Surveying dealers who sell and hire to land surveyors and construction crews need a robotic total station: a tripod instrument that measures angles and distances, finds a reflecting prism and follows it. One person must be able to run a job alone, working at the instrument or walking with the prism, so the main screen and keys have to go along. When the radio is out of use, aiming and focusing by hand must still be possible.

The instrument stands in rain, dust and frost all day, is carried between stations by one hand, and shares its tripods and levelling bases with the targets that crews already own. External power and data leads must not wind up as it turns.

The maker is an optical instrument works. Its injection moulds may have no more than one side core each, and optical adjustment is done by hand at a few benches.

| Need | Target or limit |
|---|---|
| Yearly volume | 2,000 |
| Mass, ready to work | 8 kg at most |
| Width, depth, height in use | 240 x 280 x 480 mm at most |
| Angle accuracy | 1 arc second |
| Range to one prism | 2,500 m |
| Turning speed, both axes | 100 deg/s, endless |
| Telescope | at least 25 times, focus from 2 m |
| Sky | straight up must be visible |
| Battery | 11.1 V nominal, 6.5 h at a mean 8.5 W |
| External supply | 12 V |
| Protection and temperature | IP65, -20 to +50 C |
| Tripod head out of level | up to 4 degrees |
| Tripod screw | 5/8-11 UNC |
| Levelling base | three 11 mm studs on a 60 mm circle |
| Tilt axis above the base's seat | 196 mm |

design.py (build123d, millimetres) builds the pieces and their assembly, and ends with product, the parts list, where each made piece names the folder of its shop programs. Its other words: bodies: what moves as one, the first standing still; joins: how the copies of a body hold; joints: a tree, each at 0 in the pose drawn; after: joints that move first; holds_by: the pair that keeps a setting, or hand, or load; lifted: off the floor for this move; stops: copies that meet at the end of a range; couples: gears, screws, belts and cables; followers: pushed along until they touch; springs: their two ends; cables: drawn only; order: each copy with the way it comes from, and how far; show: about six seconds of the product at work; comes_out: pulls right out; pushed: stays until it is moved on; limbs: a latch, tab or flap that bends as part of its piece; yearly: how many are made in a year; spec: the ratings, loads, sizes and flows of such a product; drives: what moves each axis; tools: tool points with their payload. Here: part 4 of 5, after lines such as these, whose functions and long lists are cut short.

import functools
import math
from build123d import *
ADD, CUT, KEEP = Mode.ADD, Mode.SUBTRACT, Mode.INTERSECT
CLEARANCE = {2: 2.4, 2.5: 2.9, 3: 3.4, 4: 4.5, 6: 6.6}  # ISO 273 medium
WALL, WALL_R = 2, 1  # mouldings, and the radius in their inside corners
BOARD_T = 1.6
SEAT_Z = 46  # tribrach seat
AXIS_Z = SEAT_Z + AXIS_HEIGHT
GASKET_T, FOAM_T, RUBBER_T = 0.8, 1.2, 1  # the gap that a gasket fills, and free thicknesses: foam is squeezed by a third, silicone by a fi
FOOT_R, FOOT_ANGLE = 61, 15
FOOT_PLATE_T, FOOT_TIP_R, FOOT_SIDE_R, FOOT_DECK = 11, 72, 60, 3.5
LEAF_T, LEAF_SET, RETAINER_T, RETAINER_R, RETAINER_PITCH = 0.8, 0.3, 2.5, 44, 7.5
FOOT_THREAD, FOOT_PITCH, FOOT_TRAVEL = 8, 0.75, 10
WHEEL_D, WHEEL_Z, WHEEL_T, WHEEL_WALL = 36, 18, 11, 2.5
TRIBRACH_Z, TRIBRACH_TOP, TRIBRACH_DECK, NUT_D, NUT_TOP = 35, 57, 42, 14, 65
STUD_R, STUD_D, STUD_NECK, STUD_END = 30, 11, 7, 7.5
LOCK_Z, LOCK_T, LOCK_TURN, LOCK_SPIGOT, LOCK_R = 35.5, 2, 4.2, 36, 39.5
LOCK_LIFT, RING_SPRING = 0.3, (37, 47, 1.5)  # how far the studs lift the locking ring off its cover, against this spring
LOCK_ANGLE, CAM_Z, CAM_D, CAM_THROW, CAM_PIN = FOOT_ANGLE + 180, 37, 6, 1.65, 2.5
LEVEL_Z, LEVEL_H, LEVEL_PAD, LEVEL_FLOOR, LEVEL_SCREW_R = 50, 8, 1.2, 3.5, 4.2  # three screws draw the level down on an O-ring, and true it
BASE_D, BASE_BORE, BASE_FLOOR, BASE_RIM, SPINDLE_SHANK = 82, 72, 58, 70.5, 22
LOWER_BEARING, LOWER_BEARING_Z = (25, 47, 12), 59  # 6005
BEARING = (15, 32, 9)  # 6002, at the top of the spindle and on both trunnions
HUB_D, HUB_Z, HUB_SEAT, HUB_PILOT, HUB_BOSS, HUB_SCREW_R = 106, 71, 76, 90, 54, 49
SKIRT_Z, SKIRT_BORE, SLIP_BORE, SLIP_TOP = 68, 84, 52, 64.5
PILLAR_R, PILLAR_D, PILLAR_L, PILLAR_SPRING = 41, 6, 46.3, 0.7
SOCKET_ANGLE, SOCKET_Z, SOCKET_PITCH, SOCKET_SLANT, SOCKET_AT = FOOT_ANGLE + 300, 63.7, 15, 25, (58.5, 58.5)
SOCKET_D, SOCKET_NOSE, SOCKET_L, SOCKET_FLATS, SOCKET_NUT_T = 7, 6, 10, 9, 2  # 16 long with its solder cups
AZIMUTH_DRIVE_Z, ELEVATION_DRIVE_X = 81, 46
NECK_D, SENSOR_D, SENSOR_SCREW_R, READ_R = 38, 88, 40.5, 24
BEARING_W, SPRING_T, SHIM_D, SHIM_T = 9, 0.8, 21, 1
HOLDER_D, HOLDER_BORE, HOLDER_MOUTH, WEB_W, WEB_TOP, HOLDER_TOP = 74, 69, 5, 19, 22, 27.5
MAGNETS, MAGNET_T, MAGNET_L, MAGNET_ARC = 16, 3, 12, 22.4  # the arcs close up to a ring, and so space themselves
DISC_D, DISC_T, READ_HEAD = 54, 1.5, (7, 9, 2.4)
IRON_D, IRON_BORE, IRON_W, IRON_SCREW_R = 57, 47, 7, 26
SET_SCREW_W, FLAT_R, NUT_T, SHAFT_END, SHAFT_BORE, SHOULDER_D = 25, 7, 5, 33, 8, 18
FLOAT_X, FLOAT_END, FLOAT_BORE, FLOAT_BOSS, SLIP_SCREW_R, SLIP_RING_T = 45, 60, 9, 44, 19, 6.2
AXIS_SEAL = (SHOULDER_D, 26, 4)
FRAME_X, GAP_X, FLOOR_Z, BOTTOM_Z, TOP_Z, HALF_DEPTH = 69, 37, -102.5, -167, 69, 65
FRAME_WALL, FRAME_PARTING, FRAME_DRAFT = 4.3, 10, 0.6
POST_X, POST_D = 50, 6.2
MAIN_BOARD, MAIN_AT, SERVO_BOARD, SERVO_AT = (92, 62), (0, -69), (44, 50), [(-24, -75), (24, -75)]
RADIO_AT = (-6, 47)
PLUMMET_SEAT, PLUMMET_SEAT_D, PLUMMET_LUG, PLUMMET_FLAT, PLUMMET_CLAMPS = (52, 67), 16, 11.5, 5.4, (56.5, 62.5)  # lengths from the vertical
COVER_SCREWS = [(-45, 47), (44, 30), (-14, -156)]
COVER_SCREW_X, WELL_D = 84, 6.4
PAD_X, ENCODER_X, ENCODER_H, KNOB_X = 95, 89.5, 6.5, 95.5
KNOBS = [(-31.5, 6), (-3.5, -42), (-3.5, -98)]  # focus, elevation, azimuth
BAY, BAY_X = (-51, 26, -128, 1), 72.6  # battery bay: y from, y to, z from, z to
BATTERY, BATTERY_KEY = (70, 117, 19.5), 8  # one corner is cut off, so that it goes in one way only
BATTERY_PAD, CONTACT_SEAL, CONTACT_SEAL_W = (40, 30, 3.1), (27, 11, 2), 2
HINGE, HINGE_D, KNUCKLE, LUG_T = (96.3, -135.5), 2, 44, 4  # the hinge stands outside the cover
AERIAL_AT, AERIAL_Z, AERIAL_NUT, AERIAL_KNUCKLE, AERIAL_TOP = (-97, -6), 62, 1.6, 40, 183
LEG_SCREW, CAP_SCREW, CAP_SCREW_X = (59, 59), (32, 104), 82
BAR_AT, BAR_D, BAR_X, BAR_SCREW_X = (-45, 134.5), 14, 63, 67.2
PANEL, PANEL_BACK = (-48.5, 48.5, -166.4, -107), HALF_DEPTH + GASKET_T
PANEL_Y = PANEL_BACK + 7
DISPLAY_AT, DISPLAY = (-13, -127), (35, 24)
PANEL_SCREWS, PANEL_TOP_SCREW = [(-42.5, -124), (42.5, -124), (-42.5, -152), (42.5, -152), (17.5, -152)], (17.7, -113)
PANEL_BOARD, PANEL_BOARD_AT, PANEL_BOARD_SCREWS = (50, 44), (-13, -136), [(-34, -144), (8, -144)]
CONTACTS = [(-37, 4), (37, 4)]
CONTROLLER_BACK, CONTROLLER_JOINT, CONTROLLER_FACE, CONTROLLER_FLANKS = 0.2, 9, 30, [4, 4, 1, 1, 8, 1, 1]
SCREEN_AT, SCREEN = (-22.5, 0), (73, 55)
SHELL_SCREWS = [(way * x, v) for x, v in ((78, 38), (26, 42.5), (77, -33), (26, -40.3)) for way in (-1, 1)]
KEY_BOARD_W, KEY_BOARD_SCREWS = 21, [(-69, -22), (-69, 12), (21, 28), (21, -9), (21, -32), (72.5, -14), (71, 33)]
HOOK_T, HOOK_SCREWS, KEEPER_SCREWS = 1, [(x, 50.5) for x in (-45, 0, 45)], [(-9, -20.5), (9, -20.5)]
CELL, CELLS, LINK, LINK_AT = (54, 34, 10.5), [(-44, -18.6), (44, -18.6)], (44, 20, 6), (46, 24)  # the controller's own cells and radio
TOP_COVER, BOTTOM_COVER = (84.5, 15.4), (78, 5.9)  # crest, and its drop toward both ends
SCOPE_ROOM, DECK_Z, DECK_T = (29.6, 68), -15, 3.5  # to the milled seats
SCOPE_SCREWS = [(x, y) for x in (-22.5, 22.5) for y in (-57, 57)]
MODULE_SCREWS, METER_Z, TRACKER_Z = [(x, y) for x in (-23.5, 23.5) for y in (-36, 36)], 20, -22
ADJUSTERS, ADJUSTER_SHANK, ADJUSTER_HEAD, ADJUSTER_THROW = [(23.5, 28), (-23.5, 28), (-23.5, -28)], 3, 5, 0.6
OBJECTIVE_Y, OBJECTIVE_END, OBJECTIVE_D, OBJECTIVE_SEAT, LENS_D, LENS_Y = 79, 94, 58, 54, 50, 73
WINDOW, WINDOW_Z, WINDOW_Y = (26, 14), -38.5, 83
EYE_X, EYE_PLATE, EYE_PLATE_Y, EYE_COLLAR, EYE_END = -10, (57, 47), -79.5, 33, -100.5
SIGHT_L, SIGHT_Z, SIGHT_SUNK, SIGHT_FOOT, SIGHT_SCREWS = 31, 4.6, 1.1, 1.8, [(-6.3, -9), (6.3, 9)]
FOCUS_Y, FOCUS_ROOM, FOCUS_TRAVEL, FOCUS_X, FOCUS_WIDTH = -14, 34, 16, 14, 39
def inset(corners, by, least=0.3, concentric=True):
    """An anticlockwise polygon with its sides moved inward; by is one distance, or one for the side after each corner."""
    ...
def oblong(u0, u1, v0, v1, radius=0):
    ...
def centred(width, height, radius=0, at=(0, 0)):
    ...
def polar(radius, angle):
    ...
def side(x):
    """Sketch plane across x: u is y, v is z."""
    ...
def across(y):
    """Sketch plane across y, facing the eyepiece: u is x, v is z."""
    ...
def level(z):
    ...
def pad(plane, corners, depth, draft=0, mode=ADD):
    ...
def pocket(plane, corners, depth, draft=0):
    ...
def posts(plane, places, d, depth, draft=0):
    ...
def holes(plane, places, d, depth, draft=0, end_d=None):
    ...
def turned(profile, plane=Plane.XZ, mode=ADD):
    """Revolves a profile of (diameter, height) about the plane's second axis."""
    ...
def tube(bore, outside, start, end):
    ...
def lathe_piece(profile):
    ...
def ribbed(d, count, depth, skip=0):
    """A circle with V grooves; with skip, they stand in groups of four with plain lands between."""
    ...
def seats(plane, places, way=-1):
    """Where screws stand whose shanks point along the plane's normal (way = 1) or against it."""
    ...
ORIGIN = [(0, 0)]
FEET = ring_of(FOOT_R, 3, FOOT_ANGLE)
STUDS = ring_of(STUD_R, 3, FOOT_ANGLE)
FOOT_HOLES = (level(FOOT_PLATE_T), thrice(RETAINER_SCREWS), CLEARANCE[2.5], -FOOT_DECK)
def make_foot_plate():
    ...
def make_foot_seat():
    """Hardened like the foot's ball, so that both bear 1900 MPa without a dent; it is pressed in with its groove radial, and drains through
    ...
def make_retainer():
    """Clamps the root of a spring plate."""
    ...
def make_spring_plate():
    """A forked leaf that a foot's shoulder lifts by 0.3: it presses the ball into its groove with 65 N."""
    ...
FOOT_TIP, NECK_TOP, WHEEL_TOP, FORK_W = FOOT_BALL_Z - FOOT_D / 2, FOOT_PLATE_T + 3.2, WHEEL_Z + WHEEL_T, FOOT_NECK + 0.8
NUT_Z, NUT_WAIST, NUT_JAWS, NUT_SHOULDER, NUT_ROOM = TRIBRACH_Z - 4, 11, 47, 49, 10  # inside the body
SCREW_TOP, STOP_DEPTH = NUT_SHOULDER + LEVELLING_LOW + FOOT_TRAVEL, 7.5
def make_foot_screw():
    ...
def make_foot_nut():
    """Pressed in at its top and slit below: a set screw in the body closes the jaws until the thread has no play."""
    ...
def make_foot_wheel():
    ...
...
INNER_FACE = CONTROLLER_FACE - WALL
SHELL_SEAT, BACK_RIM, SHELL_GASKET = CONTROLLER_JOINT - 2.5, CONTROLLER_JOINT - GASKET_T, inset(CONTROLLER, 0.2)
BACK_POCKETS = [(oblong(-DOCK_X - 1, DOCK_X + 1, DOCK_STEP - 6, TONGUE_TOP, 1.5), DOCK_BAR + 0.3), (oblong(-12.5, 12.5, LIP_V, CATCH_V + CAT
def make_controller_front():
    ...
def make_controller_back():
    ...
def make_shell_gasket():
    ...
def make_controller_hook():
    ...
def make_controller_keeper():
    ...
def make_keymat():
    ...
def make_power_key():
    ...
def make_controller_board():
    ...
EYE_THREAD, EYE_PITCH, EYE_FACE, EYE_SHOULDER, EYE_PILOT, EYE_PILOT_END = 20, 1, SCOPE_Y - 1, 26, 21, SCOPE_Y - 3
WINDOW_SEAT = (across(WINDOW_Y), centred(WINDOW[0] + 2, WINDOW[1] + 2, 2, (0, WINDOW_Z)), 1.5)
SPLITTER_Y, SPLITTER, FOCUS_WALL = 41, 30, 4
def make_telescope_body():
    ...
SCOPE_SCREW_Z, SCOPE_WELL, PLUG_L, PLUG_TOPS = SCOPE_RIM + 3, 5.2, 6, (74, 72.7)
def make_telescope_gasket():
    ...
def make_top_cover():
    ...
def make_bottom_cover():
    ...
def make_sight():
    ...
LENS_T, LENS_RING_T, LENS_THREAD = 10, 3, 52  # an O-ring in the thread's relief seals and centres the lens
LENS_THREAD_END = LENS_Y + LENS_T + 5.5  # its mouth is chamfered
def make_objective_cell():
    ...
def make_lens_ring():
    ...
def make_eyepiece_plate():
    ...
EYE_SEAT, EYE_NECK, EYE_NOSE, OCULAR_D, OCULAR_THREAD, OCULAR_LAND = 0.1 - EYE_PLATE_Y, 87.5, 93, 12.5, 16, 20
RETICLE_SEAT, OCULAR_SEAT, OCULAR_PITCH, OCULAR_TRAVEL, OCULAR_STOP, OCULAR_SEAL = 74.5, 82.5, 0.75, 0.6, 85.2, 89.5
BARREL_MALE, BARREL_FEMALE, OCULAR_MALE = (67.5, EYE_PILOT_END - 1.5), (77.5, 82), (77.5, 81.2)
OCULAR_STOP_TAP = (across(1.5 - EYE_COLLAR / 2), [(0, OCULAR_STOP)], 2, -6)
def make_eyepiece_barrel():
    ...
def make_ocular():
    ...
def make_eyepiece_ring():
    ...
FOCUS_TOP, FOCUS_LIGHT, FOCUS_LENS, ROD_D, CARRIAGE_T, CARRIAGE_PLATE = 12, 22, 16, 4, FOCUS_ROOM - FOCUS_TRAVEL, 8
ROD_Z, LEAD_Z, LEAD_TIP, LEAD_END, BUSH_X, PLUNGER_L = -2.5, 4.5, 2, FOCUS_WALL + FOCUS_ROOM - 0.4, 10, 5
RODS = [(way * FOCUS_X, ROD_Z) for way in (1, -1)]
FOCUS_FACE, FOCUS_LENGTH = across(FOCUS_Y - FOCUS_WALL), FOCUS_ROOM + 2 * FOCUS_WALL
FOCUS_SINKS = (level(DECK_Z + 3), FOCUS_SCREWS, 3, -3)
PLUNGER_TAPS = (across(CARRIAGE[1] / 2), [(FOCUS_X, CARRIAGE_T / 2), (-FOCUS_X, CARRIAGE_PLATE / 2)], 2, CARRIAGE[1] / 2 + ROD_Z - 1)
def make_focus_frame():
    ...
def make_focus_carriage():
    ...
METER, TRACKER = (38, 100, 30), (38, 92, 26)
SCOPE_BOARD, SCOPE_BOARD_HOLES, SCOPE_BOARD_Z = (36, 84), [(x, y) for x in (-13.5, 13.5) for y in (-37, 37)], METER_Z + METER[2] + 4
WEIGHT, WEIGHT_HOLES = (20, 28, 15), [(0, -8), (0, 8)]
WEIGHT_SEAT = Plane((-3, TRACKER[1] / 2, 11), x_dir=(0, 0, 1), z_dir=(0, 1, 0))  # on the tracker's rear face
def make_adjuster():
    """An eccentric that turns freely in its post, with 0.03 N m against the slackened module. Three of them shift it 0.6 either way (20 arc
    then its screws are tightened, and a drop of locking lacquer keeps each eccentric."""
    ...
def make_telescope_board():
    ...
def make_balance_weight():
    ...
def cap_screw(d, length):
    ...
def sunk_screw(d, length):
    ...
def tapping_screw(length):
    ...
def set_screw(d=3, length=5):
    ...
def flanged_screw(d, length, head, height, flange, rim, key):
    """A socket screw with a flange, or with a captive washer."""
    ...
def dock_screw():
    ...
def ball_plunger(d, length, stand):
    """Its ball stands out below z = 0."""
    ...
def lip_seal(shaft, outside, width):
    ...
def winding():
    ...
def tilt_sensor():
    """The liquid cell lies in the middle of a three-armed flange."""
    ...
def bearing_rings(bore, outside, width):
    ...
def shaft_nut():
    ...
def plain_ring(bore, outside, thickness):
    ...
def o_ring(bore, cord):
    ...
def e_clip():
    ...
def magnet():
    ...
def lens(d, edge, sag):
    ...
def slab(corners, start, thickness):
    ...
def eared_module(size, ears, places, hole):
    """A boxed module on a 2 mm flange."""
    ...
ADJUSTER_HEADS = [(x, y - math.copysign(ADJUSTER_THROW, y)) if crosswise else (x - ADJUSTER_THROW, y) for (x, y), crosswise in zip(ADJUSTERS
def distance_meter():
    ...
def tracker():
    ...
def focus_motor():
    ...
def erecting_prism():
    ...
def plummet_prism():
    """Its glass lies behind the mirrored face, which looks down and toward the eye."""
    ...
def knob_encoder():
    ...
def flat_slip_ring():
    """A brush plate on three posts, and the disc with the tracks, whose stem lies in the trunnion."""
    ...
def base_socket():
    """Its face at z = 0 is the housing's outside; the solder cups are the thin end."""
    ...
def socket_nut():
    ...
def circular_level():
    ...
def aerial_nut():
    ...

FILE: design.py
def aerial():
    """The foot that screws on the socket, and the whip that folds on its tongue."""
    top, joint = AERIAL_TOP - AERIAL_Z - AERIAL_NUT, AERIAL_KNUCKLE - 6.4
    with BuildPart() as foot:
        turned([(6.35, 0), (11, 0), (11, 5), (12.6, 5), (12.6, 15), (12, 15), (12, joint - 1), (11, joint), (0, joint), (0, 7), (6.35, 7)])
        pad(level(5.5), ribbed(13.6, 30, 0.45), 9)
        holes(level(0), ORIGIN, 6.35, 7)
        pad(side(-2), oblong(-4.5, 4.5, joint - 6, AERIAL_KNUCKLE + 4.5, 4.4), 4)
        holes(side(-2), [(0, AERIAL_KNUCKLE)], 3.05, 4)
    with BuildPart() as whip:
        turned([(0, joint), (11.6, joint), (12.6, joint + 1), (12.6, 70), (11.8, 71), (12.4, 72), (11.6, 73), (7.6, top, 3), (0, top)])
        pad(side(-7), [(-7, joint), (6.4, joint, 6.35), (6.4, top + 1), (-7, top + 1)], 14, mode=KEEP)
        pocket(side(-2.05), oblong(-7, 7, joint, AERIAL_KNUCKLE + 6.5), 4.1)
        posts(side(-3), [(0, AERIAL_KNUCKLE)], 3, 6)
    return foot.part, whip.part


def battery():
    with BuildPart() as pack:
        pad(level(0), [(-u, v, radius) for u, v, radius in reversed(battery_outline())], BATTERY[2])
        fillet(pack.edges().group_by(Axis.Z)[-1], 0.9)
    return pack.part


def dock_contacts():
    with BuildPart() as block:
        pad(level(-0.6), centred(30, 14, 3), 0.5)
        pad(level(-3), centred(18, 3.4, 1), 3)
        pad(level(-0.1), centred(20.5, 4.8, 2.3), 1.3)
        posts(level(1.2), [(3.8 * k, 0) for k in range(-2, 3)], 2.2, CONTROLLER_BACK + WALL - 1.2)
    return block.part


# ---------------------------------------------------------------- where things stand
UP = Pos(0, 0, AXIS_Z)
RIGHT = Plane((0, 0, AXIS_Z), x_dir=(0, 0, -1), z_dir=(1, 0, 0))
LEFT = Plane((0, 0, AXIS_Z), x_dir=(0, 0, -1), z_dir=(-1, 0, 0))
FORWARD = Plane((0, 0, AXIS_Z), x_dir=(1, 0, 0), z_dir=(0, 1, 0))
EYE = Plane((EYE_X, 0, AXIS_Z), x_dir=(1, 0, 0), z_dir=(0, -1, 0))
DRIVES = [Pos(0, 0, AZIMUTH_DRIVE_Z), RIGHT.offset(ELEVATION_DRIVE_X).location]
HALVES = [UP, UP * Rot(0, 180, 0)]
ON_DOCK = UP * DOCK.location
ON_PLUMMET = UP * PLUMMET.location
ON_SOCKETS = Rot(0, 0, SOCKET_ANGLE)
ON_AERIAL = UP * Pos(*AERIAL_AT, AERIAL_Z + AERIAL_NUT)
ON_BAR = UP * Pos(0, *BAR_AT)
ON_TRACKER = UP * Pos(0, 0, TRACKER_Z) * Rot(180, 0, 0)
ON_PANEL_BOARD = UP * Plane((PANEL_BOARD_AT[0], PANEL_BACK - BOARD_T, PANEL_BOARD_AT[1]), x_dir=(-1, 0, 0), z_dir=(0, 1, 0)).location
CARRIAGE_Y = FOCUS_Y + 13  # focused on infinity
PANEL_SEATS = [seat for x, z in PANEL_SCREWS for seat in seats(across(HALF_DEPTH - FRAME_WALL - 0.8 * (1 - (abs(x) - 1) / FRAME_X)), [(x, z)])]  # on the wall's drafted inside
AT_FEET = [Rot(0, 0, FOOT_ANGLE + 120 * k) for k in range(3)]
TILT_SENSOR_Z = AZIMUTH_DRIVE_Z + PILLAR_L + PILLAR_SPRING
ON_LATCH = UP * Pos(-LATCH_SPRING_X, BAY_MIDDLE, LATCH_LEDGE)


def on_right(x, at=(0, 0)):
    return UP * Plane((x, *at), x_dir=(0, 1, 0), z_dir=(1, 0, 0)).location


def on_left(x, at=(0, 0)):
    return UP * Plane((-x, *at), x_dir=(0, -1, 0), z_dir=(-1, 0, 0)).location


def along(plane, height):
    return plane.offset(height).location


if __name__ == "__main__":
    lower_inner, lower_outer = bearing_rings(*LOWER_BEARING)
    inner_ring, outer_ring = bearing_rings(*BEARING)
    bearing_places = [*(drive * Pos(0, 0, BEARING_W) for drive in DRIVES), along(LEFT, FLOAT_X)]
    encoder_body, encoder_shaft = knob_encoder()
    aerial_foot, aerial_whip = aerial()
    slip_stator, slip_rotor = flat_slip_ring()
    motor_case, lead_screw = focus_motor()
    motor_place = FORWARD.location * Pos(FOCUS_X, -LEAD_Z, FOCUS_Y - FOCUS_WALL)
    spring_plate, foot_seat, pillar, adjuster, coil, axis_seal = make_spring_plate(), make_foot_seat(), make_sensor_pillar(), make_adjuster(), winding(), lip_seal(*AXIS_SEAL)
    stop_screw, module_screw, skew_screw = flanged_screw(4, 6, 7.6, 2.2, 9.4, 0.8, 2.5), flanged_screw(2.5, 7.5, 4.5, 3, 6, 0.5, 2), dock_screw()
    focus_rod = lathe_piece([(0, 0), (ROD_D - 0.02, 0, 0.3), (ROD_D - 0.02, FOCUS_LENGTH, 0.3), (0, FOCUS_LENGTH)])
    retainer, foot_screw, foot_wheel, foot_nut, stud = make_retainer(), make_foot_screw(), make_foot_wheel(), make_foot_nut(), make_stud()
    holder, iron_ring, sensor_board, servo_board, gasket = make_magnet_holder(), make_iron_ring(), make_sensor_board(), make_servo_board(), make_cover_gasket()
    large_knob, sight, scope_gasket, one_magnet, nut, contacts = make_large_knob(), make_sight(), make_telescope_gasket(), magnet(), shaft_nut(), dock_contacts()
    socket, ring_nut, scope_screw = base_socket(), socket_nut(), flanged_screw(2.5, 7.5, 4.5, 3, 5, 0.5, 2)
    socket_cap = lathe_piece([(SOCKET_D - 0.3, SOCKET_NUT_T + 1), (12.5, SOCKET_NUT_T + 1, 0.5), (12.5, 10, 1), (0, 10), (0, SOCKET_NOSE), (SOCKET_D - 0.3, SOCKET_NOSE)])
    well_plug = lathe_piece([(3, -PLUG_L), (SCOPE_WELL + 1, -PLUG_L, 0.6), (SCOPE_WELL + 1, 0, 0.2), (0, 0), (0, -1.5), (3, -1.5)])
    assembly = Compound(children=[
        Pos(0, 0, 0) * make_foot_plate(),  # Foot plate-1
        *[turn * Pos(FOOT_R, 0) * foot_seat for turn in AT_FEET],  # Foot seat
        *[turn * Pos(0, 0, FOOT_PLATE_T) * spring_plate for turn in AT_FEET],  # Spring plate
        *[turn * Pos(0, 0, FOOT_PLATE_T + LEAF_T) * retainer for turn in AT_FEET],  # Retainer
        *[place * cap_screw(2.5, 8) for place in seats(level(FOOT_PLATE_T - FOOT_DECK), FOOT_HOLES[1], 1)],  # Retainer screw
        *[Pos(*at) * foot_screw for at in FEET],  # Foot screw
        *[Pos(*at, WHEEL_Z) * foot_wheel for at in FEET],  # Foot wheel
        *[turn * Pos(FOOT_R, 0) * foot_nut for turn in AT_FEET],  # Foot nut
        *[Pos(*at, SCREW_TOP) * stop_screw for at in FEET],  # Stop screw
        *[Pos(*at, NUT_TOP) * lathe_piece([(0, -2.5), (NUT_ROOM + 0.5, -2.5, 0.5), (NUT_ROOM + 0.5, 0), (NUT_D - 0.6, 0), (NUT_D - 0.6, 1, 0.6), (0, 1)]) for at in FEET],  # Nut cap
        *[place * set_screw(3, JAW_SCREW_L) for plane, at, *_ in JAW_TAPS for place in seats(plane.offset(-1), at)],  # Jaw screw
        Pos(0, 0, 0) * make_tribrach_body(),  # Tribrach body-1
        Pos(*LEVEL_AT[0], LEVEL_Z) * circular_level(),  # Circular level-1
        Pos(*LEVEL_AT[0], LEVEL_Z - LEVEL_PAD / 2) * o_ring(11, 1.5),  # Level pad-1
        *[place * cap_screw(2, 8) for place in seats(*LEVEL_HOLES[:2], 1)],  # Level screw
        Pos(0, 0, LOCK_Z) * make_locking_ring(),  # Locking ring-1
        Pos(0, 0, LOCK_TOP) * plain_ring(*RING_SPRING),  # Ring spring-1
        Pos(0, 0, LOCK_FLOOR - 1.5) * make_lock_cover(),  # Lock cover-1
        *[place * cap_screw(2.5, 6) for place in seats(level(LOCK_FLOOR - 1.5), LOCK_TAPS[1], 1)],  # Lock screw
        CAM.location * make_lock_shaft(),  # Lock shaft-1
        CAM.location * Pos(0, 0, STOP_PIN_R) * side(STOP_REACH - STOP_PIN_L).location * lathe_piece([(0.9, 0), (STOP_PIN_D + 0.02, 0, 0.2), (STOP_PIN_D + 0.02, STOP_PIN_L, 0.2), (0.9, STOP_PIN_L)]),  # Stop pin-1
        Pos(*DETENT_AT[0], DETENT_Z) * ball_plunger(3, DETENT_L, DETENT_Z - CAM_Z - DETENT_FLAT),  # Lock detent-1
        along(CAM, CAM_INNER - CLIP_T - 0.02) * e_clip(),  # Lock clip-1
        along(CAM, CAM_OUTER) * plain_ring(6.2, 10, WASHER_GAP),  # Lock spring-1
        along(CAM, CAM_OUTER + WASHER_GAP) * make_lock_knob(),  # Lock knob-1
        *[Pos(*at, SEAT_Z) * stud for at in STUDS],  # Stud
        Pos(0, 0, 0) * make_base(),  # Base-1
        Pos(0, 0, 0) * make_spindle(),  # Spindle-1
        ON_SOCKETS * make_socket_housing(),  # Socket housing-1
        ON_SOCKETS * make_socket_gasket(),  # Socket gasket-1
        *[place * cap_screw(2.5, 10) for place in seats(SOCKETS.offset(SOCKET_SEAT - 3), SOCKET_SCREWS)],  # Socket screw
        *[ON_SOCKETS * place * socket for place in seats(*SOCKET_HOLES[:2])],  # Base socket
        *[ON_SOCKETS * place * ring_nut for place in seats(*SOCKET_HOLES[:2])],  # Socket nut
        *[ON_SOCKETS * place * socket_cap for place in seats(*SOCKET_HOLES[:2])],  # Socket cap
        Pos(0, 0, BASE_FLOOR) * lathe_piece(tube(SLIP_BORE + 1, BASE_BORE - 0.2, 0, 3.2)),  # Azimuth slip ring stator-1
        Pos(0, 0, BASE_FLOOR) * lathe_piece(tube(SLIP_BORE + 0.04, BASE_BORE - 4, 3.3, SLIP_TOP - BASE_FLOOR)),  # Azimuth slip ring rotor-1
        Pos(0, 0, 0) * make_azimuth_seal(),  # Azimuth seal-1
        Pos(0, 0, LOWER_BEARING_Z) * lower_inner,  # Lower bearing inner-1
        Pos(0, 0, LOWER_BEARING_Z) * lower_outer,  # Lower bearing outer-1
        Pos(0, 0, 0) * make_hub(),  # Hub-1
        HUB_WAY.location * plain_ring(3.6, HUB_CABLE_HOLE[2] + 0.2, HUB_WAY_L),  # Cable bush-1
        Pos(0, 0, SEAT_Z + 1.5) * lathe_piece(tube(0, SHAFT_BORE - 0.05, 0, 2)),  # Plummet window-1
        *[place * sunk_screw(3, 10) for place in seats(level(HUB_Z), HUB_SCREWS, 1)],  # Hub screw
        *[place * inner_ring for place in bearing_places],  # Bearing inner
        *[place * outer_ring for place in bearing_places],  # Bearing outer
        *[place * Pos(0, 0, -SPRING_T) * lathe_piece(tube(26.6, 31.6, 0, SPRING_T)) for place in bearing_places[::2]],  # Wave spring
        DRIVES[0] * make_bearing_liner(),  # Bearing liner-1
        *[along(hand, SEAL_X) * axis_seal for hand in (RIGHT, LEFT)],  # Axis seal
        *[drive * sensor_board for drive in DRIVES],  # Sensor board
        *[drive * place * cap_screw(2.5, 5) for drive in DRIVES for place in seats(level(BOARD_T), SENSOR_SCREWS)],  # Sensor screw
        *[drive * Pos(*polar(READ_R, angle), BOARD_T) * Rot(0, 0, angle) * slab(centred(*READ_HEAD[:2]), 0, READ_HEAD[2]) for drive in DRIVES for angle in READ_ANGLES],  # Read head
        *[drive * coil for drive in DRIVES],  # Winding
        *[drive * lathe_piece(tube(BEARING[0] + 0.1, SHIM_D, WEB_W - SHIM_T, WEB_W)) for drive in DRIVES],  # Shim
        *[drive * holder for drive in DRIVES],  # Magnet holder
        *[drive * Rot(0, 0, 360 * k / MAGNETS) * one_magnet for drive in DRIVES for k in range(MAGNETS)],  # Magnet
        *[drive * iron_ring for drive in DRIVES],  # Iron ring
        *[drive * place * cap_screw(2, 6) for drive in DRIVES for place in seats(level(WEB_TOP), IRON_SCREWS)],  # Iron screw
        *[drive * lathe_piece(tube(NECK_D + 2, DISC_D, IRON_W - DISC_T, IRON_W)) for drive in DRIVES],  # Code disc
        *[drive * place * set_screw() for drive in DRIVES for place in seats(*SET_SCREW_TAP[:2])],  # Set screw
        *[place * nut for place in (*(drive * Pos(0, 0, HOLDER_TOP) for drive in DRIVES), along(LEFT, FLOAT_NUT_X))],  # Shaft nut
        UP * make_frame(),  # Frame-1
        RIGHT.location * make_drive_trunnion(),  # Drive trunnion-1
        LEFT.location * make_float_trunnion(),  # Float trunnion-1
        *[hand.location * place * sunk_screw(3, 12) for hand in (RIGHT, LEFT) for place in seats(*TRUNNION_SINKS[:2])],  # Trunnion screw
        RIGHT.location * make_drive_housing(),  # Drive housing-1
        LEFT.location * make_float_housing(),  # Float housing-1
        *[hand.location * place * sunk_screw(3, 8) for hand in (RIGHT, LEFT) for place in seats(*HOUSING_SINKS[:2])],  # Housing screw
        along(LEFT, FLOAT_END) * slip_stator,  # Tilt slip ring stator-1
        along(LEFT, FLOAT_END) * slip_rotor,  # Tilt slip ring rotor-1
        *[LEFT.location * place * cap_screw(2.5, 12) for place in seats(level(FLOAT_END + SLIP_RING_T), SLIP_TAPS[1])],  # Slip ring screw
        on_left(POST_X, MAIN_AT) * make_main_board(),  # Main board-1
        *[on_right(POST_X, at) * servo_board for at in SERVO_AT],  # Servo board
        *[UP * place * cap_screw(3, 6) for way in (1, -1) for place in seats(side(way * (POST_X + BOARD_T)), INNER_POSTS[way][:6 if way > 0 else 4], -way)],  # Board screw
        on_left(POST_X, RADIO_AT) * eared_module((44, 20, 12), [centred(60, 8, 2)], RADIO_HOLES, CLEARANCE[3]),  # Radio-1
        *[Pos(*at, AZIMUTH_DRIVE_Z) * pillar for at in PILLARS],  # Sensor pillar
        Pos(0, 0, TILT_SENSOR_Z) * tilt_sensor(),  # Tilt sensor-1
        *[Pos(*at, TILT_SENSOR_Z - PILLAR_SPRING) * plain_ring(3.2, PILLAR_D, PILLAR_SPRING) for at in PILLARS],  # Sensor spring
        *[place * cap_screw(3, 8) for place in seats(level(TILT_SENSOR_Z + 2.5), PILLARS)],  # Sensor adjusting screw
        *[UP * place * cap_screw(3, 6) for place in seats(side(-POST_X - 2), INNER_POSTS[-1][4:], 1)],  # Sensor module screw
        *[on_right(x) * gasket for x in (FRAME_X, -FRAME_X - COVER_FOAM_T)],  # Cover gasket
        UP * make_right_cover(),  # Right cover-1
        UP * make_left_cover(),  # Left cover-1
        UP * make_right_guard(),  # Right guard-1
        UP * make_left_guard(),  # Left guard-1
        *[UP * place * cap_screw(3, 20) for way in (1, -1) for place in seats(side(way * COVER_SCREW_X), COVER_SCREWS, -way)],  # Cover screw
        on_right(KNOB_BOARD_X) * make_knob_board(),  # Knob board-1
        *[UP * place * tapping_screw(6.5) for place in seats(side(KNOB_BOARD_X), KNOB_BOARD_SCREWS, 1)],  # Knob board screw
        *[on_right(ENCODER_X, at) * encoder_body for at in KNOBS],  # Knob encoder
        *[on_right(ENCODER_X, at) * encoder_shaft for at in KNOBS],  # Encoder shaft
        *[on_right(ENCODER_X + WALL, at) * lathe_piece(tube(7, 10, 0, 2)) for at in KNOBS],  # Encoder nut
        on_right(KNOB_X, KNOBS[0]) * make_small_knob(),  # Small knob-1
        *[on_right(KNOB_X, at) * large_knob for at in KNOBS[1:]],  # Large knob
        *[on_right(KNOB_X + 2, at) * plain_ring(9.5, 10.3, 4) for at in KNOBS],  # Knob ring

        UP * make_trigger_key(),  # Trigger key-1
        on_left(BAY_X, (BAY_MIDDLE, CRADLE_Z + BATTERY[1] / 2)) * battery(),  # Battery-1
        on_left(BAY_X, BATTERY_CONTACT_AT) * slab(centred(21.9, 5.9, 1), -6, 6),  # Battery contacts-1
        on_left(BAY_X - GASKET_T, BATTERY_CONTACT_AT) * make_contact_gasket(),  # Contact gasket-1
        on_left(BAY_X - WALL - 0.3, VENT_AT) * slab(centred(18, 10, 2), 0, 0.3),  # Vent-1
        UP * make_battery_door(),  # Battery door-1
        on_left(DOOR_INNER - BATTERY_PAD[2], (BAY_MIDDLE, BATTERY_CONTACT_AT[1] - 10)) * make_battery_pad(),  # Battery pad-1
        UP * make_door_latch(),  # Door latch-1
        ON_LATCH * make_latch_spring(),  # Latch spring-1
        UP * Pos(-LATCH_PIN[0], 0, LATCH_PIN[1]) * along(across(BAY_MIDDLE), -LATCH_PIN_L / 2) * plain_ring(0.9, LATCH_PIN_D + 0.02, LATCH_PIN_L),  # Latch pin-1
        *[UP * place * lathe_piece([(1.2, 0), (HINGE_D + 0.03, 0, 0.2), (HINGE_D + 0.03, 8, 0.2), (1.2, 8)]) for plane, at, _, depth in LUG_HOLES for place in seats(plane, at, -math.copysign(1, depth))],  # Hinge pin
        UP * Pos(*AERIAL_AT, AERIAL_Z) * lathe_piece([(0, -WALL - 3), (7.6, -WALL - 3), (7.6, -WALL), (6.35, -WALL), (6.35, AERIAL_NUT + 6), (0, AERIAL_NUT + 6)]),  # Aerial socket-1
        UP * Pos(*AERIAL_AT, AERIAL_Z) * aerial_nut(),  # Aerial nut-1
        ON_AERIAL * aerial_foot,  # Aerial foot-1
        ON_AERIAL * aerial_whip,  # Aerial whip-1
        UP * make_right_leg(),  # Right leg-1
        UP * make_left_leg(),  # Left leg-1
        ON_BAR * Plane((0, 0, 0), x_dir=GRIP_SCREW_PLANE.z_dir, z_dir=(1, 0, 0)).location * make_handle_bar(),  # Handle bar-1
        ON_BAR * make_grip(),  # Grip-1
        ON_BAR * along(GRIP_SCREW_PLANE, GRIP_SEAT) * cap_screw(3, 10),  # Grip screw-1
        *[UP * place * cap_screw(6, 16) for way in (1, -1) for place in seats(side(way * BAR_SCREW_X), [BAR_AT], -way)],  # Bar screw
        *[UP * place * cap_screw(6, 10) for place in seats(LEG_HOLE[0], LEG_SCREWS, 1)],  # Leg screw
        UP * make_right_cap(),  # Right cap-1
        UP * make_left_cap(),  # Left cap-1
        *[UP * place * cap_screw(3, 20) for way in (1, -1) for place in seats(side(way * CAP_SCREW_X), [CAP_SCREW], -way)],  # Cap screw
        UP * along(across(HALF_DEPTH + PANEL_FOAM_T), 0) * make_panel_gasket(),  # Panel gasket-1
        UP * make_front_panel(),  # Front panel-1
        UP * make_panel_keys(),  # Panel keys-1
        UP * along(across(PANEL_Y - WALL), 0) * slab(centred(DISPLAY[0] + 3, DISPLAY[1] + 3, 0, DISPLAY_AT), 0, 2.8),  # Front display-1
        ON_PANEL_BOARD * make_panel_board(),  # Panel board-1
        *[UP * place * tapping_screw(6.5) for place in seats(across(PANEL_BACK - BOARD_T), PANEL_BOARD_SCREWS)],  # Panel board screw
        *[UP * place * tapping_screw(9.5) for place in PANEL_SEATS],  # Panel screw
        UP * along(PANEL_WAY, DOCK_SINK) * skew_screw,  # Panel top screw-1
        ON_PLUMMET * make_plummet_tube(),  # Plummet tube-1
        ON_PLUMMET * plummet_prism(),  # Plummet prism-1
        ON_PLUMMET * Pos(0, 0, PLUMMET_OBJECTIVE) * lens(7.95, 2.5, 0.5),  # Plummet objective-1
        ON_PLUMMET * Pos(0, 0, PLUMMET_SEAL) * o_ring(12, 1.5),  # Plummet seal-1
        *[UP * place * set_screw(3, 6) for place in seats(PLUMMET_SIDE.offset(PLUMMET_FLAT + 6), PLUMMET_TAPS[1])],  # Plummet clamp screw
        ON_PLUMMET * make_plummet_slide(),  # Plummet slide-1
        ON_PLUMMET * Pos(0, 0, SLIDE_SEAL) * o_ring(7, 1),  # Slide seal-1
        *[ON_PLUMMET * place * set_screw(2, PLUMMET_KEY_L) for place in seats(PLUMMET_KEY_TAP[0].offset(-0.1), PLUMMET_KEY_TAP[1])],  # Slide key
        ON_PLUMMET * Pos(0, 0, PLUMMET_CELL) * lathe_piece([(6, 0), (PLUMMET_CELL_D, 0), (PLUMMET_CELL_D, PLUMMET_CELL_L), (0, PLUMMET_CELL_L), (0, PLUMMET_MARK), (6, PLUMMET_MARK)]),  # Plummet reticle-1
        *[ON_PLUMMET * place * set_screw(2, 4) for tap in RETICLE_TAPS for place in seats(*tap[:2])],  # Reticle screw
        ON_PLUMMET * make_plummet_ocular(),  # Plummet ocular-1
        ON_PLUMMET * Pos(0, 0, PLUMMET_OCULAR_SEAL) * o_ring(9, 1),  # Plummet ocular seal-1
        ON_PLUMMET * Pos(0, 0, PLUMMET_LENS) * lens(7.95, 2.5, 0.8),  # Plummet lens-1
        ON_PLUMMET * Pos(0, 0, PLUMMET_RING_AT) * make_plummet_ring(),  # Plummet ring-1
        UP * along(across(-HALF_DEPTH), 0) * make_dock_gasket(),  # Dock gasket-1
        UP * make_dock(),  # Dock-1
        UP * make_dock_catch(),  # Dock catch-1
        *[UP * along(way, DOCK_SINK) * skew_screw for way in DOCK_WAYS],  # Dock screw
        *[ON_DOCK * Pos(*at) * contacts for at in CONTACTS],  # Dock contacts
        ON_DOCK * make_controller_front(),  # Controller front-1
        ON_DOCK * make_controller_back(),  # Controller back-1
        ON_DOCK * Pos(0, 0, BACK_RIM) * make_shell_gasket(),  # Shell gasket-1
        ON_DOCK * slab(centred(SCREEN[0] + 7, SCREEN[1] + 6, 0, SCREEN_AT), INNER_FACE - 4, 4),  # Screen-1
        ON_DOCK * make_keymat(),  # Keymat-1
        ON_DOCK * make_power_key(),  # Power key-1
        ON_DOCK * Pos(0, 0, KEY_BOARD_W) * make_controller_board(),  # Controller board-1
        *[ON_DOCK * place * tapping_screw(6.5) for place in seats(level(KEY_BOARD_W), KEY_BOARD_SCREWS, 1)],  # Key board screw
        *[ON_DOCK * Pos(*at) * slab(centred(27, 10, 1), CONTROLLER_BACK + WALL, 2) for at in CONTACTS],  # Contact pads
        *[ON_DOCK * Pos(*at) * slab(centred(*CELL[:2], 1), CONTROLLER_BACK + WALL, CELL[2]) for at in CELLS],  # Controller battery
        ON_DOCK * Pos(*LINK_AT) * slab(centred(*LINK[:2], 1), BACK_POCKETS[0][1] + WALL, LINK[2]),  # Controller radio-1
        *[ON_DOCK * place * tapping_screw(9.5) for place in seats(level(SHELL_SEAT), SHELL_SCREWS, 1)],  # Shell screw
        ON_DOCK * Pos(0, 0, CONTROLLER_BACK - HOOK_T) * make_controller_hook(),  # Controller hook-1
        ON_DOCK * Pos(0, 0, CONTROLLER_BACK - HOOK_T) * make_controller_keeper(),  # Controller keeper-1
        *[ON_DOCK * place * tapping_screw(6.5) for place in seats(level(CONTROLLER_BACK - HOOK_T), HOOK_SCREWS + KEEPER_SCREWS, 1)],  # Hook screw
        UP * make_telescope_body(),  # Telescope body-1
        *[half * scope_gasket for half in HALVES],  # Telescope gasket
        HALVES[0] * make_top_cover(),  # Top cover-1
        HALVES[1] * make_bottom_cover(),  # Bottom cover-1
        *[half * place * scope_screw for half in HALVES for place in seats(level(SCOPE_SCREW_Z), SCOPE_SCREWS)],  # Telescope screw
        *[half * Pos(*at, top) * well_plug for half, top in zip(HALVES, PLUG_TOPS) for at in SCOPE_SCREWS],  # Well plug
        *[half * Pos(0, 0, crest - SIGHT_SUNK) * sight for half, (crest, _) in zip(HALVES, (TOP_COVER, BOTTOM_COVER))],  # Sight
        *[half * place * tapping_screw(6.5) for half, (crest, _) in zip(HALVES, (TOP_COVER, BOTTOM_COVER)) for place in seats(level(crest - SIGHT_SUNK + SIGHT_FOOT - 0.06), SIGHT_SCREWS)],  # Sight screw
        FORWARD.location * make_objective_cell(),  # Objective cell-1
        along(FORWARD, LENS_Y) * lens(LENS_D, LENS_T, 3),  # Objective-1
        along(FORWARD, LENS_Y + LENS_T - 2.5) * o_ring(49.5, 1.5),  # Objective seal-1
        along(FORWARD, LENS_Y + LENS_T) * make_lens_ring(),  # Lens ring-1
        UP * along(WINDOW_SEAT[0], 0) * slab(inset(WINDOW_SEAT[1], 0.1), 0.1, 1.4),  # Camera window-1
        UP * slab(centred(SPLITTER, SPLITTER, 0, (0, SPLITTER_Y)), DECK_Z, SPLITTER),  # Beam splitter-1
        UP * erecting_prism(),  # Erecting prism-1
        UP * make_focus_frame(),  # Focus frame-1
        *[UP * place * sunk_screw(3, 6) for place in seats(*FOCUS_SINKS[:2])],  # Focus screw
        along(FORWARD, CARRIAGE_Y) * make_focus_carriage(),  # Focus carriage-1
        along(FORWARD, CARRIAGE_Y + 3) * lens(FOCUS_LENS, 3.5, -0.8),  # Focus lens-1
        *[FORWARD.location * Pos(x, -z, FOCUS_Y - FOCUS_WALL) * focus_rod for x, z in RODS],  # Focus rod
        *[along(FORWARD, CARRIAGE_Y) * place * ball_plunger(2, PLUNGER_L, 0.51) for place in seats(PLUNGER_TAPS[0].offset(PLUNGER_L), PLUNGER_TAPS[1], 1)],  # Focus plunger
        motor_place * motor_case,  # Focus motor-1
        motor_place * lead_screw,  # Lead screw-1
        UP * make_eyepiece_plate(),  # Eyepiece plate-1
        EYE.location * make_eyepiece_barrel(),  # Eyepiece barrel-1
        EYE.location * lathe_piece(tube(0, OCULAR_D, RETICLE_SEAT, RETICLE_SEAT + 2)),  # Reticle-1
        EYE.location * make_ocular(),  # Ocular-1
        along(EYE, OCULAR_SEAL) * o_ring(18, 1),  # Ocular seal-1
        *[EYE.location * place * set_screw(2, 6) for place in seats(*OCULAR_STOP_TAP[:2])],  # Ocular stop
        along(EYE, OCULAR_SEAT) * lens(OCULAR_D, 12.5, 1.5),  # Ocular lens-1
        along(EYE, EYE_NECK + 1) * make_eyepiece_ring(),  # Eyepiece ring-1
        UP * Pos(0, 0, METER_Z) * distance_meter(),  # Distance meter-1
        ON_TRACKER * tracker(),  # Tracker-1
        *[frame * place * module_screw for frame in (UP * Pos(0, 0, METER_Z), ON_TRACKER) for place in seats(level(2), MODULE_SCREWS)],  # Module screw
        *[UP * Plane((*head, z), x_dir=Vector(at) - Vector(head), z_dir=(0, 0, z)).location * adjuster for z in (METER_Z, TRACKER_Z) for at, head in zip(ADJUSTERS, ADJUSTER_HEADS)],  # Adjuster
        UP * along(across(TRACKER[1] / 2), 0) * slab(centred(22, 12, 2, (0, WINDOW_Z)), 0, -18),  # Camera-1
        UP * Pos(0, 0, SCOPE_BOARD_Z) * make_telescope_board(),  # Telescope board-1
        *[UP * place * cap_screw(3, 6) for place in seats(level(SCOPE_BOARD_Z + BOARD_T), SCOPE_BOARD_HOLES)],  # Telescope board screw
        ON_TRACKER * WEIGHT_SEAT.location * make_balance_weight(),  # Balance weight-1
        *[ON_TRACKER * place * cap_screw(3, 20) for place in seats(WEIGHT_SEAT.offset(WEIGHT[2]), WEIGHT_HOLES)],  # Weight screw
    ])


# ---------------------------------------------------------------- product
LIGHT, GREY, DARK, BLACK = "#c4c5c5 paint", "#8d9093 plastic", "#303339 plastic", "#1d1d1f plastic"
CAST, BAR_STOCK, STAINLESS, SOFT_STEEL, BRASS, PLASTIC = "aluminium A380", "aluminium 6061-T6", "stainless steel 303", "free-cutting steel 11SMnPb30", "brass C360", "PC-ABS"
MADE = [
    (CAST, "#34373b paint", ["Foot plate", "Tribrach body"]),
    (CAST, LIGHT, ["Frame", "Telescope body", "Right leg", "Left leg"]),
    (BAR_STOCK, "black anodised aluminium", ["Hub", "Drive housing", "Handle bar", "Lens ring", "Eyepiece barrel"]),
    (BAR_STOCK, "aluminium", ["Objective cell"]),
    ("aluminium 6063-T6", "black anodised aluminium", ["Focus frame"]),
    (STAINLESS, "stainless steel", ["Stud", "Spindle", "Drive trunnion", "Float trunnion", "Sensor pillar"]),
    ("stainless steel 420", "stainless steel", ["Lock shaft", "Bearing liner", "Float housing", "Foot screw", "Foot seat"]),
    (SOFT_STEEL, "zinc steel", ["Magnet holder", "Iron ring"]),
    (BAR_STOCK, "#26282b paint", ["Base"]),
    ("stainless steel 304", "stainless steel", ["Locking ring", "Lock cover", "Controller hook", "Controller keeper", "Latch spring"]),
    ("stainless steel 304", "#26282b paint", ["Retainer"]),
    ("stainless spring steel 301", "#26282b paint", ["Spring plate"]),
    (BRASS, "#26282b paint", ["Foot nut", "Plummet slide"]),
    (BRASS, "brass", ["Ocular", "Plummet tube", "Plummet ocular", "Focus carriage", "Balance weight", "Adjuster"]),
    ("PA6-GF30", BLACK, ["Foot wheel", "Lock knob", "Socket housing"]),
    (PLASTIC, GREY, ["Right cover", "Left cover", "Battery door", "Top cover", "Bottom cover", "Dock", "Dock catch", "Front panel", "Eyepiece plate"]),
    (PLASTIC, "#98a1a3 plastic", ["Controller front", "Controller back"]),
    (PLASTIC, DARK, ["Right guard", "Left guard", "Right cap", "Left cap", "Door latch", "Sight"]),
    (PLASTIC, "#46484c plastic", ["Small knob", "Large knob", "Eyepiece ring", "Plummet ring"]),
    ("silicone", "#5a5e62 rubber", ["Keymat", "Panel keys", "Trigger key", "Telescope gasket", "Socket gasket", "Azimuth seal"]),
    ("silicone", "#1f9468 rubber", ["Power key"]),
    ("rubber EPDM", "#45464a rubber", ["Grip"]),
    ("foam", "#45464a rubber", ["Cover gasket", "Panel gasket", "Dock gasket", "Shell gasket", "Contact gasket", "Battery pad"]),
    ("FR4", "green", ["Sensor board", "Main board", "Servo board", "Knob board", "Panel board", "Controller board", "Telescope board"]),
]
SCREWS = {
    "ISO4762 M2x6": ["Iron screw"], "ISO4762 M2x8": ["Level screw"], "ISO4762 M2.5x6": ["Lock screw"], "ISO4762 M2.5x8": ["Retainer screw"], "ISO4762 M2.5x12": ["Slip ring screw"],
    "ISO4762 M3x8": ["Sensor adjusting screw"], "ISO4026 M2x4": ["Slide key", "Reticle screw"],
    "ISO4762 M2.5x10": ["Socket screw"], "ISO4762 M3x6": ["Board screw", "Sensor module screw", "Telescope board screw"], "ISO4762 M3x10": ["Grip screw"],
    "ISO4762 M2.5x5": ["Sensor screw"], "ISO4762 M3x20": ["Cover screw", "Cap screw", "Weight screw"], "ISO4762 M6x10": ["Leg screw"], "ISO4762 M6x16": ["Bar screw"], "ISO10642 M3x6": ["Focus screw"],
    "ISO10642 M3x8": ["Housing screw"], "ISO10642 M3x10": ["Hub screw"], "ISO10642 M3x12": ["Trunnion screw"], "ISO4026 M3x5": ["Set screw"], "ISO4026 M3x6": ["Jaw screw", "Plummet clamp screw"], "ISO4026 M2x6": ["Ocular stop"],
    "TAPPING 2.2x6.5": ["Panel board screw", "Key board screw", "Knob board screw", "Hook screw", "Sight screw"], "TAPPING 2.2x9.5": ["Panel screw"],
}


def thread(d, pitch, start, end, male=False, at=(0, 0)):
    return {"male": male, "d": d, "pitch": pitch, "from": [*at, start], "to": [*at, end]}


def unit(name, finish, grams, material="steel", **more):
    return {"bought": name, "finish": finish, "material": material, "grams": grams, **more}


def glass(name, grams, finish="clear"):
    return unit(name, finish, grams, "glass")


AZIMUTH_SLIP_RING, TILT_SLIP_RING = "pancake slip ring, bore 52, 6 ways, 24 V, 2.5 A a way", "pancake slip ring 44 x 6.2, brush plate and track disc, 6 ways, 24 V 2 A"
LOWER_BEARING_NAME, BEARING_NAME = (f"sealed ball bearing {size}, precision class P4, clearance C4, low-torque grease" for size in ("6005-2RZ, 25 x 47 x 12", "6002-2RZ, 15 x 32 x 9"))
SKEW_SCREW = unit("countersunk thread-forming screw for plastics 2.2 x 9.5, stainless", "stainless steel", 0.25, threads=[thread(2.2, -0.8, -DOCK_SCREW_L, -1, True)])
ENCODER, FOCUS_MOTOR = "sealed rotary encoder 11 mm, no detents, 20 pulses, shaft 15", "micro stepper motor 10 mm 5 V 0.2 A with M3 lead screw"
AERIAL = "hinged whip antenna 2.4 GHz, RP-SMA, with detents at 0, 45 and 90 degrees"
pieces = {name: {"folder": name.lower().replace(" ", "_"), "material": material, "finish": finish} for material, finish, names in MADE for name in names}
pieces |= {name: {"bought": size, "finish": "stainless steel"} for size, names in SCREWS.items() for name in names}
pieces |= {
    "Circular level": unit("circular level 14 x 8 in a metal mount with three M2 threads, 8 arc minutes", "#cfe3b0 plastic", 4, "aluminium", threads=[thread(2, 0.4, 0, 4.2, at=at) for at in LEVEL_SCREWS]),
    "Level pad": {"bought": "ORING 11x1.5"},
    "Stop screw": unit("button flange screw ISO 7380-2 M4x6, stainless", "stainless steel", 1.2, threads=[thread(4, 0.7, -6, 0, True)]),
    "Nut cap": unit("soft hole plug for a 10 mm hole", "black rubber", 0.3, "rubber"),
    "Ring spring": unit("wave spring washer 47 x 37 x 0.6, 4 waves, free height 2.6, 300 N at 1.5", "stainless steel", 3.1, "stainless spring steel 301", flexible=True),
    "Stop pin": unit("slotted spring pin ISO 8752 1.5 x 8, stainless", "stainless steel", 0.07, flexible=True),
    "Lock detent": unit("ball plunger M3 x 6.5, stainless, ball 1.5, 3 to 4.5 N", "stainless steel", 0.25, threads=[thread(3, 0.5, 0, DETENT_L, True)]),
    "Lock clip": {"bought": "DIN6799 4", "flexible": True},
    "Lock spring": unit("wave spring washer 10 x 6.2 x 0.15, free height 1.8, 20 N at 0.8", "stainless steel", 0.06, "stainless spring steel 301", flexible=True),
    "Base socket": unit("push-pull panel socket M7x0.5 for rear mounting, 16 long with its solder cups, 6 pins, with O-ring, IP67, 30 V, 2.5 A a pin", "chrome", 4, "brass",
                        threads=[thread(SOCKET_D, 0.5, -WALL, SOCKET_NOSE, True)]),
    "Socket nut": unit("slotted round panel nut M7x0.5, brass", "chrome", 0.8, "brass", threads=[thread(SOCKET_D, 0.5, 0, SOCKET_NUT_T)]),
    "Socket cap": unit("dust cap for a push-pull socket", "black rubber", 1, "rubber"),
    "Azimuth slip ring stator": unit(AZIMUTH_SLIP_RING, "#c9a227 plastic", 14, "FR4"),
    "Azimuth slip ring rotor": unit(AZIMUTH_SLIP_RING, BLACK, 12, "FR4"),
    "Tilt slip ring stator": unit(TILT_SLIP_RING, BLACK, 7, "FR4"),
    "Tilt slip ring rotor": unit(TILT_SLIP_RING, "#c9a227 plastic", 4, "FR4"),
    "Lower bearing inner": unit(LOWER_BEARING_NAME, "steel", 30),
    "Lower bearing outer": unit(LOWER_BEARING_NAME, "steel", 50),
    "Bearing inner": unit(BEARING_NAME, "steel", 11),
    "Bearing outer": unit(BEARING_NAME, "steel", 20),
    "Sensor spring": unit("pair of disc springs 6 x 3.2 x 0.3 in series, free height 0.9, 110 N at 0.7", "stainless steel", 0.1, "stainless spring steel 301", flexible=True),
    "Wave spring": unit("wave spring washer for bearing 6002, 31.6 x 26.6 x 0.3, free height 2, 50 N", "steel", 0.6, "spring steel", flexible=True),
    "Axis seal": unit("low-friction shaft seal without spring, 18 x 26 x 4, greased, 4 N mm", "black rubber", 1.5, "rubber NBR"),
    "Read head": unit("reflective absolute encoder read head with laser diode, lens and imager, 24 bit, 7 x 9 x 2.4, 3.3 V 0.1 W", BLACK, 0.3, "PC"),
    "Shim": unit("shim ring DIN 988 15 x 21 x 1", "steel", 1.3),
    "Shaft nut": unit("slotted lock nut KM2, M15x1", "steel", 10, threads=[thread(15, 1, 0, NUT_T)]),
    "Winding": unit("ironless three-phase motor winding (stator), self-bonded, with three pegs, 62 x 58 x 16, 12 V 1.5 A peak, 0.14 N m/A", "copper", 32, "copper"),
    "Magnet": unit("neodymium arc magnet N42, 69 x 63 x 12, 22.4 degrees, radial", "nickel", 3.45, "neodymium"),
    "Code disc": glass("reflective code disc, chrome on glass, 54 x 40 x 1.5, absolute and incremental track", 3.9, "chrome"),
    "Radio": unit("radio module 2.4 GHz, 5 V 0.8 W", "aluminium", 30, "aluminium"),
    "Tilt sensor": unit("two-axis liquid tilt sensor on a lapped flange, 5.4 arc minutes, 5 V 0.1 W", "black anodised aluminium", 40, "aluminium"),
    "Knob encoder": unit(ENCODER, "zinc steel", 3, threads=[thread(7, 0.75, 0, 7, True)]),
    "Encoder shaft": unit(ENCODER, "aluminium", 1.5, "aluminium"),
    "Encoder nut": unit("slotted round panel nut M7x0.75, 10 wide, 2 thick, brass", "brass", 0.7, "brass", threads=[thread(7, 0.75, 0, 2)]),
    "Knob ring": unit("spring clip (compression ring) for a knob's hub, 9.5 x 4 x 0.4", "steel", 0.4, "spring steel", flexible=True),
    "Vent": unit("self-adhesive membrane vent on a polyester carrier, 18 x 10, IP67", "white plastic", 0.1, "PET"),
    "Battery": unit("lithium-ion battery pack 11.1 V 6.8 Ah, six 18650 cells of 3.4 Ah, with protection circuit and thermistor", BLACK, 375, "PC-ABS"),
    "Battery contacts": unit("battery connector, 5 spring contacts, 5 A", BLACK, 2, "PBT-GF30"),
    "Hinge pin": unit("slotted spring pin ISO 8752 2 x 8, stainless", "stainless steel", 0.13, flexible=True),
    "Latch pin": unit("slotted spring pin ISO 8752 1.5 x 18, stainless", "stainless steel", 0.16, flexible=True),
    "Aerial socket": unit("RP-SMA bulkhead socket, sealed", "gold", 3, "brass", threads=[thread(6.35, 0.7, -WALL, AERIAL_NUT + 6, True)]),
    "Aerial nut": unit("panel nut 1/4-36, 8 across flats, brass", "black chrome", 0.3, "brass", threads=[thread(6.35, 0.7, 0, AERIAL_NUT)]),
    "Aerial foot": unit(AERIAL, BLACK, 8, "PC", threads=[thread(6.35, 0.7, 0, 7)]),
    "Aerial whip": unit(AERIAL, BLACK, 10, "PC"),
    "Front display": unit("LCD module 128 x 64, 3.3 V 0.05 W", "#4d4a22 plastic", 7, "glass"),
    "Screen": unit("colour touch display 3.5 inch, 320 x 240, 3.3 V 0.5 W", "#2e2828 plastic", 48, "glass"),
    "Dock contacts": unit("spring-pin connector, 5 pins, 2 A", "#77797c plastic", 2, "PBT-GF30"),
    "Contact pads": unit("pad connector for spring pins, 5 pads, 2 A", "gold", 1.5, "PBT-GF30"),
    "Controller battery": unit("lithium-ion cell 103450, 3.7 V 1.9 Ah, with protection circuit and thermistor, 54 x 34 x 10.5", "aluminium", 40, "aluminium"),
    "Controller radio": unit("radio module 2.4 GHz with built-in aerial, 44 x 20 x 6, 3.7 V 0.8 W", "green", 10, "FR4"),
    "Cable bush": unit("cable bush (sleeve grommet) for a 5 mm hole, bore 3.6, 14 long", "black rubber", 0.2, "rubber"),
    "Plummet window": glass("coated window 8 x 2", 0.3),
    "Plummet prism": glass("rod mirror 8 mm, 45 degrees, aluminised on its face", 0.9),
    "Plummet objective": glass("achromatic doublet 8 mm, f 30 mm, back focus 28.5 mm, coated 400-700 nm", 0.4),
    "Plummet reticle": unit("reticle 6 mm with a centring circle, in a brass cell 8 x 4", "clear", 0.9, "brass"),
    "Plummet lens": glass("achromatic doublet 8 mm, f 12 mm, back focus 10.3 mm, coated 400-700 nm", 0.4),
    "Plummet seal": {"bought": "ORING 12x1.5"},
    "Slide seal": {"bought": "ORING 7x1"},
    "Plummet ocular seal": {"bought": "ORING 9x1"},
    "Objective": glass("cemented telescope objective 50 mm, f 105 mm, coated 400-900 nm", 72, "#10141c plastic"),
    "Objective seal": {"bought": "ORING 49.5x1.5"},
    "Ocular seal": {"bought": "ORING 18x1"},
    "Camera window": glass("coated window 28 x 16 x 1.4", 1.5, "#15151a plastic"),
    "Beam splitter": glass("dichroic cross prism (X-cube) 30 mm: red light up, infrared down", 68),
    "Erecting prism": glass("cemented erecting prism, 10 mm offset, 57 mm of glass path", 30),
    "Focus lens": glass("negative achromatic doublet 16 mm, f -64 mm, coated 400-700 nm", 2),
    "Ocular lens": glass("mounted eyepiece group 12.5 mm, f 9 mm, coated 400-700 nm", 4, "#10141c plastic"),
    "Reticle": glass("reticle 12.5 mm, cemented", 0.6),
    "Focus rod": unit("ground stainless guide rod 4 f7 x 42", "stainless steel", 4.1),
    "Focus plunger": unit("ball plunger M2 x 5, stainless, ball 1, 0.8 N", "stainless steel", 0.1, threads=[thread(2, 0.4, 0, PLUNGER_L, True)]),
    "Module screw": unit("socket head screw M2.5x8 with captive washer, stainless", "stainless steel", 0.55, threads=[thread(2.5, 0.45, -7.5, 0, True)]),
    "Dock screw": SKEW_SCREW,
    "Panel top screw": SKEW_SCREW,
    "Shell screw": unit("thread-forming sealing screw for plastics 2.2 x 9.5 with an O-ring under its head, stainless", "stainless steel", 0.3, threads=[thread(2.2, -0.8, -9.5, 0, True)]),
    "Telescope screw": unit("socket head screw M2.5x8 with captive bonded sealing washer, stainless and EPDM", "stainless steel", 0.5, threads=[thread(2.5, 0.45, -7.5, 0, True)]),
    "Well plug": unit("soft hole plug for a 5.8 mm hole, 6 long, silicone", "#8d9093 rubber", 0.15, "silicone"),
    "Focus motor": unit(FOCUS_MOTOR, "zinc steel", 6),
    "Lead screw": unit(FOCUS_MOTOR, "stainless steel", 2, threads=[thread(3, 0.5, 2, LEAD_END, True)]),
    "Distance meter": unit("phase laser distance meter module, 5 V 2 W", "aluminium", 240, "aluminium", threads=[thread(3, 0.5, SCOPE_BOARD_Z - METER_Z, SCOPE_BOARD_Z - METER_Z - 6, at=at) for at in SCOPE_BOARD_HOLES]),
    "Tracker": unit("infrared prism tracker module, emitter and imager, 5 V 1 W", "black anodised aluminium", 180, "aluminium",
                    threads=[{"male": False, "d": 3, "pitch": 0.5, "from": list(WEIGHT_SEAT.from_local_coords((*at, 0))), "to": list(WEIGHT_SEAT.from_local_coords((*at, -7)))} for at in WEIGHT_HOLES]),
    "Camera": unit("camera module, 5 V 0.5 W", BLACK, 10, "aluminium"),
}

for name, threads in {
    "Foot screw": [thread(FOOT_THREAD, FOOT_PITCH, WHEEL_TOP + 2, SCREW_TOP, True)], "Foot nut": [thread(FOOT_THREAD, FOOT_PITCH, NUT_Z, NUT_SHOULDER)],
    "Sensor pillar": [thread(3, 0.5, -5, -1, True)], "Hub": [thread(3, 0.5, AZIMUTH_DRIVE_Z, AZIMUTH_DRIVE_Z + PILLAR_TAPS[3], at=at) for at in PILLARS],
    "Stud": [thread(5, 0.8, 1.5, STUD_END, True)], "Base": [thread(5, 0.8, SEAT_Z, SEAT_Z + STUD_TAPS[3], at=at) for at in STUDS],
    "Objective cell": [thread(LENS_THREAD, 0.75, LENS_Y + LENS_T - 1.5, LENS_THREAD_END)], "Lens ring": [thread(LENS_THREAD, 0.75, 0, LENS_RING_T, True)],
    "Eyepiece barrel": [thread(EYE_THREAD, EYE_PITCH, *BARREL_MALE, True), thread(OCULAR_THREAD, OCULAR_PITCH, *BARREL_FEMALE)], "Ocular": [thread(OCULAR_THREAD, OCULAR_PITCH, *OCULAR_MALE, True)],
    "Plummet slide": [thread(PLUMMET_M, PLUMMET_PITCH, *PLUMMET_FEMALE)], "Plummet ocular": [thread(PLUMMET_M, PLUMMET_PITCH, *PLUMMET_MALE, True)],
    "Telescope body": [{"male": False, "d": EYE_THREAD, "pitch": EYE_PITCH, "from": [EYE_X, -EYE_PILOT_END, 0], "to": [EYE_X, -SCOPE_ROOM[1], 0]}],
}.items():
    pieces[name]["threads"] = threads
pieces["Spring plate"]["flexible"] = True


def one(*names, number=1):
    return [f"{name}-{number}" for name in names]


def many(name, last, first=1):
    return [f"{name}-{k}" for k in range(first, last + 1)]


def nth(name, count, number):
    """The copies of the first or second set."""
    return many(name, count * number, count * (number - 1) + 1)


def rotor(n):
    return one("Magnet holder", "Iron ring", "Code disc", "Set screw", "Shaft nut", "Shim", "Bearing inner", number=n) + nth("Magnet", MAGNETS, n) + nth("Iron screw", 3, n)


def joined(first, second, how):
    """Joins copy to copy down two lists; a single name stands for all."""
    first, second = ([names] if isinstance(names, str) else names for names in (first, second))
    count = max(len(first), len(second))
    return [[first[k % len(first)], second[k % len(second)], how] for k in range(count)]


def put(copies, way=None, travel=30, **more):
    step = {"put": [copies] if isinstance(copies, str) else copies, **more}
    return step | {"from": list(way), "travel": travel} if way else step


def group(name, steps, way=None, travel=30, **more):
    return [{"group": name, "steps": steps}, put("@" + name, way, travel, **more)]


X, Y, Z = Vector(1, 0, 0), Vector(0, 1, 0), Vector(0, 0, 1)
OUT, SIGHT_LINE = DOCK.z_dir, PLUMMET.z_dir
JOG_KNOBS = ["Small knob-1", *many("Large knob", 2)]


def drive_steps(n, out, flat):
    return [
        *group(f"stator {n}", [put(f"Sensor board-{n}"), put(nth("Read head", 2, n), out), put(f"Winding-{n}", out)], out, 45), put(nth("Sensor screw", 4, n), out), put(f"Shim-{n}", out),
        *group(f"rotor {n}", [put(f"Magnet holder-{n}"), *(put(nth("Magnet", MAGNETS, n)[pole::2], -out) for pole in (0, 1)), put(f"Iron ring-{n}", -out),
                              put(nth("Iron screw", 3, n), out), put(f"Code disc-{n}", -out)], out, 45),
        put(f"Shaft nut-{n}", out), put(f"Set screw-{n}", flat, 8)]


def bearing_step(n, out):
    return put(one("Bearing inner", "Bearing outer", number=n), out, 35)


def cover_steps(n, cover, way):
    return [put(f"Telescope gasket-{n}", way, 45), put(cover, way, 45), put(nth("Telescope screw", 4, n), way, 45), put(nth("Well plug", 4, n), way, 10), put(f"Sight-{n}", way), put(nth("Sight screw", 2, n), way)]


# The reticle is turned upright on a collimator and cemented once its barrel is tight; the modules are then set on to it.
telescope_steps = [
    put("Telescope body-1"),
    *group("focus unit", [put("Focus frame-1"), *group("carriage", [put("Focus carriage-1"), put("Focus lens-1", Y), put(many("Focus plunger", 2), -Z)], Z), put(many("Focus rod", 2), Y, 48),
                          put(one("Focus motor", "Lead screw"), -Y, 48)], Z, 80),
    put(many("Focus screw", 2), Z), put(one("Beam splitter", "Erecting prism"), Z, 80),
    *group("objective", [put("Objective cell-1"), put("Objective seal-1", Y), put("Objective-1", Y), put("Lens ring-1", Y)], Y), put("Camera window-1", Y), put("Eyepiece plate-1", -Y),
    put("Eyepiece barrel-1", -Y), put("Reticle-1", -Y), *group("eyepiece", [put("Ocular-1"), put("Ocular seal-1", -Y), put("Ocular lens-1", -Y), put("Eyepiece ring-1", -Y)], -Y), put("Ocular stop-1", -Z, 10),
    put(nth("Adjuster", 3, 1), Z, 40), put("Distance meter-1", Z, 50), put(nth("Module screw", 4, 1), Z, 40), put("Telescope board-1", Z), put(many("Telescope board screw", 4), Z),
    put(nth("Adjuster", 3, 2), -Z, 40), *group("tracker", [put("Tracker-1"), put("Camera-1", Y), put("Balance weight-1", -Y), put(many("Weight screw", 2), -Y)], -Z, 50), put(nth("Module screw", 4, 2), -Z, 40),
    *cover_steps(2, "Bottom cover-1", -Z)]
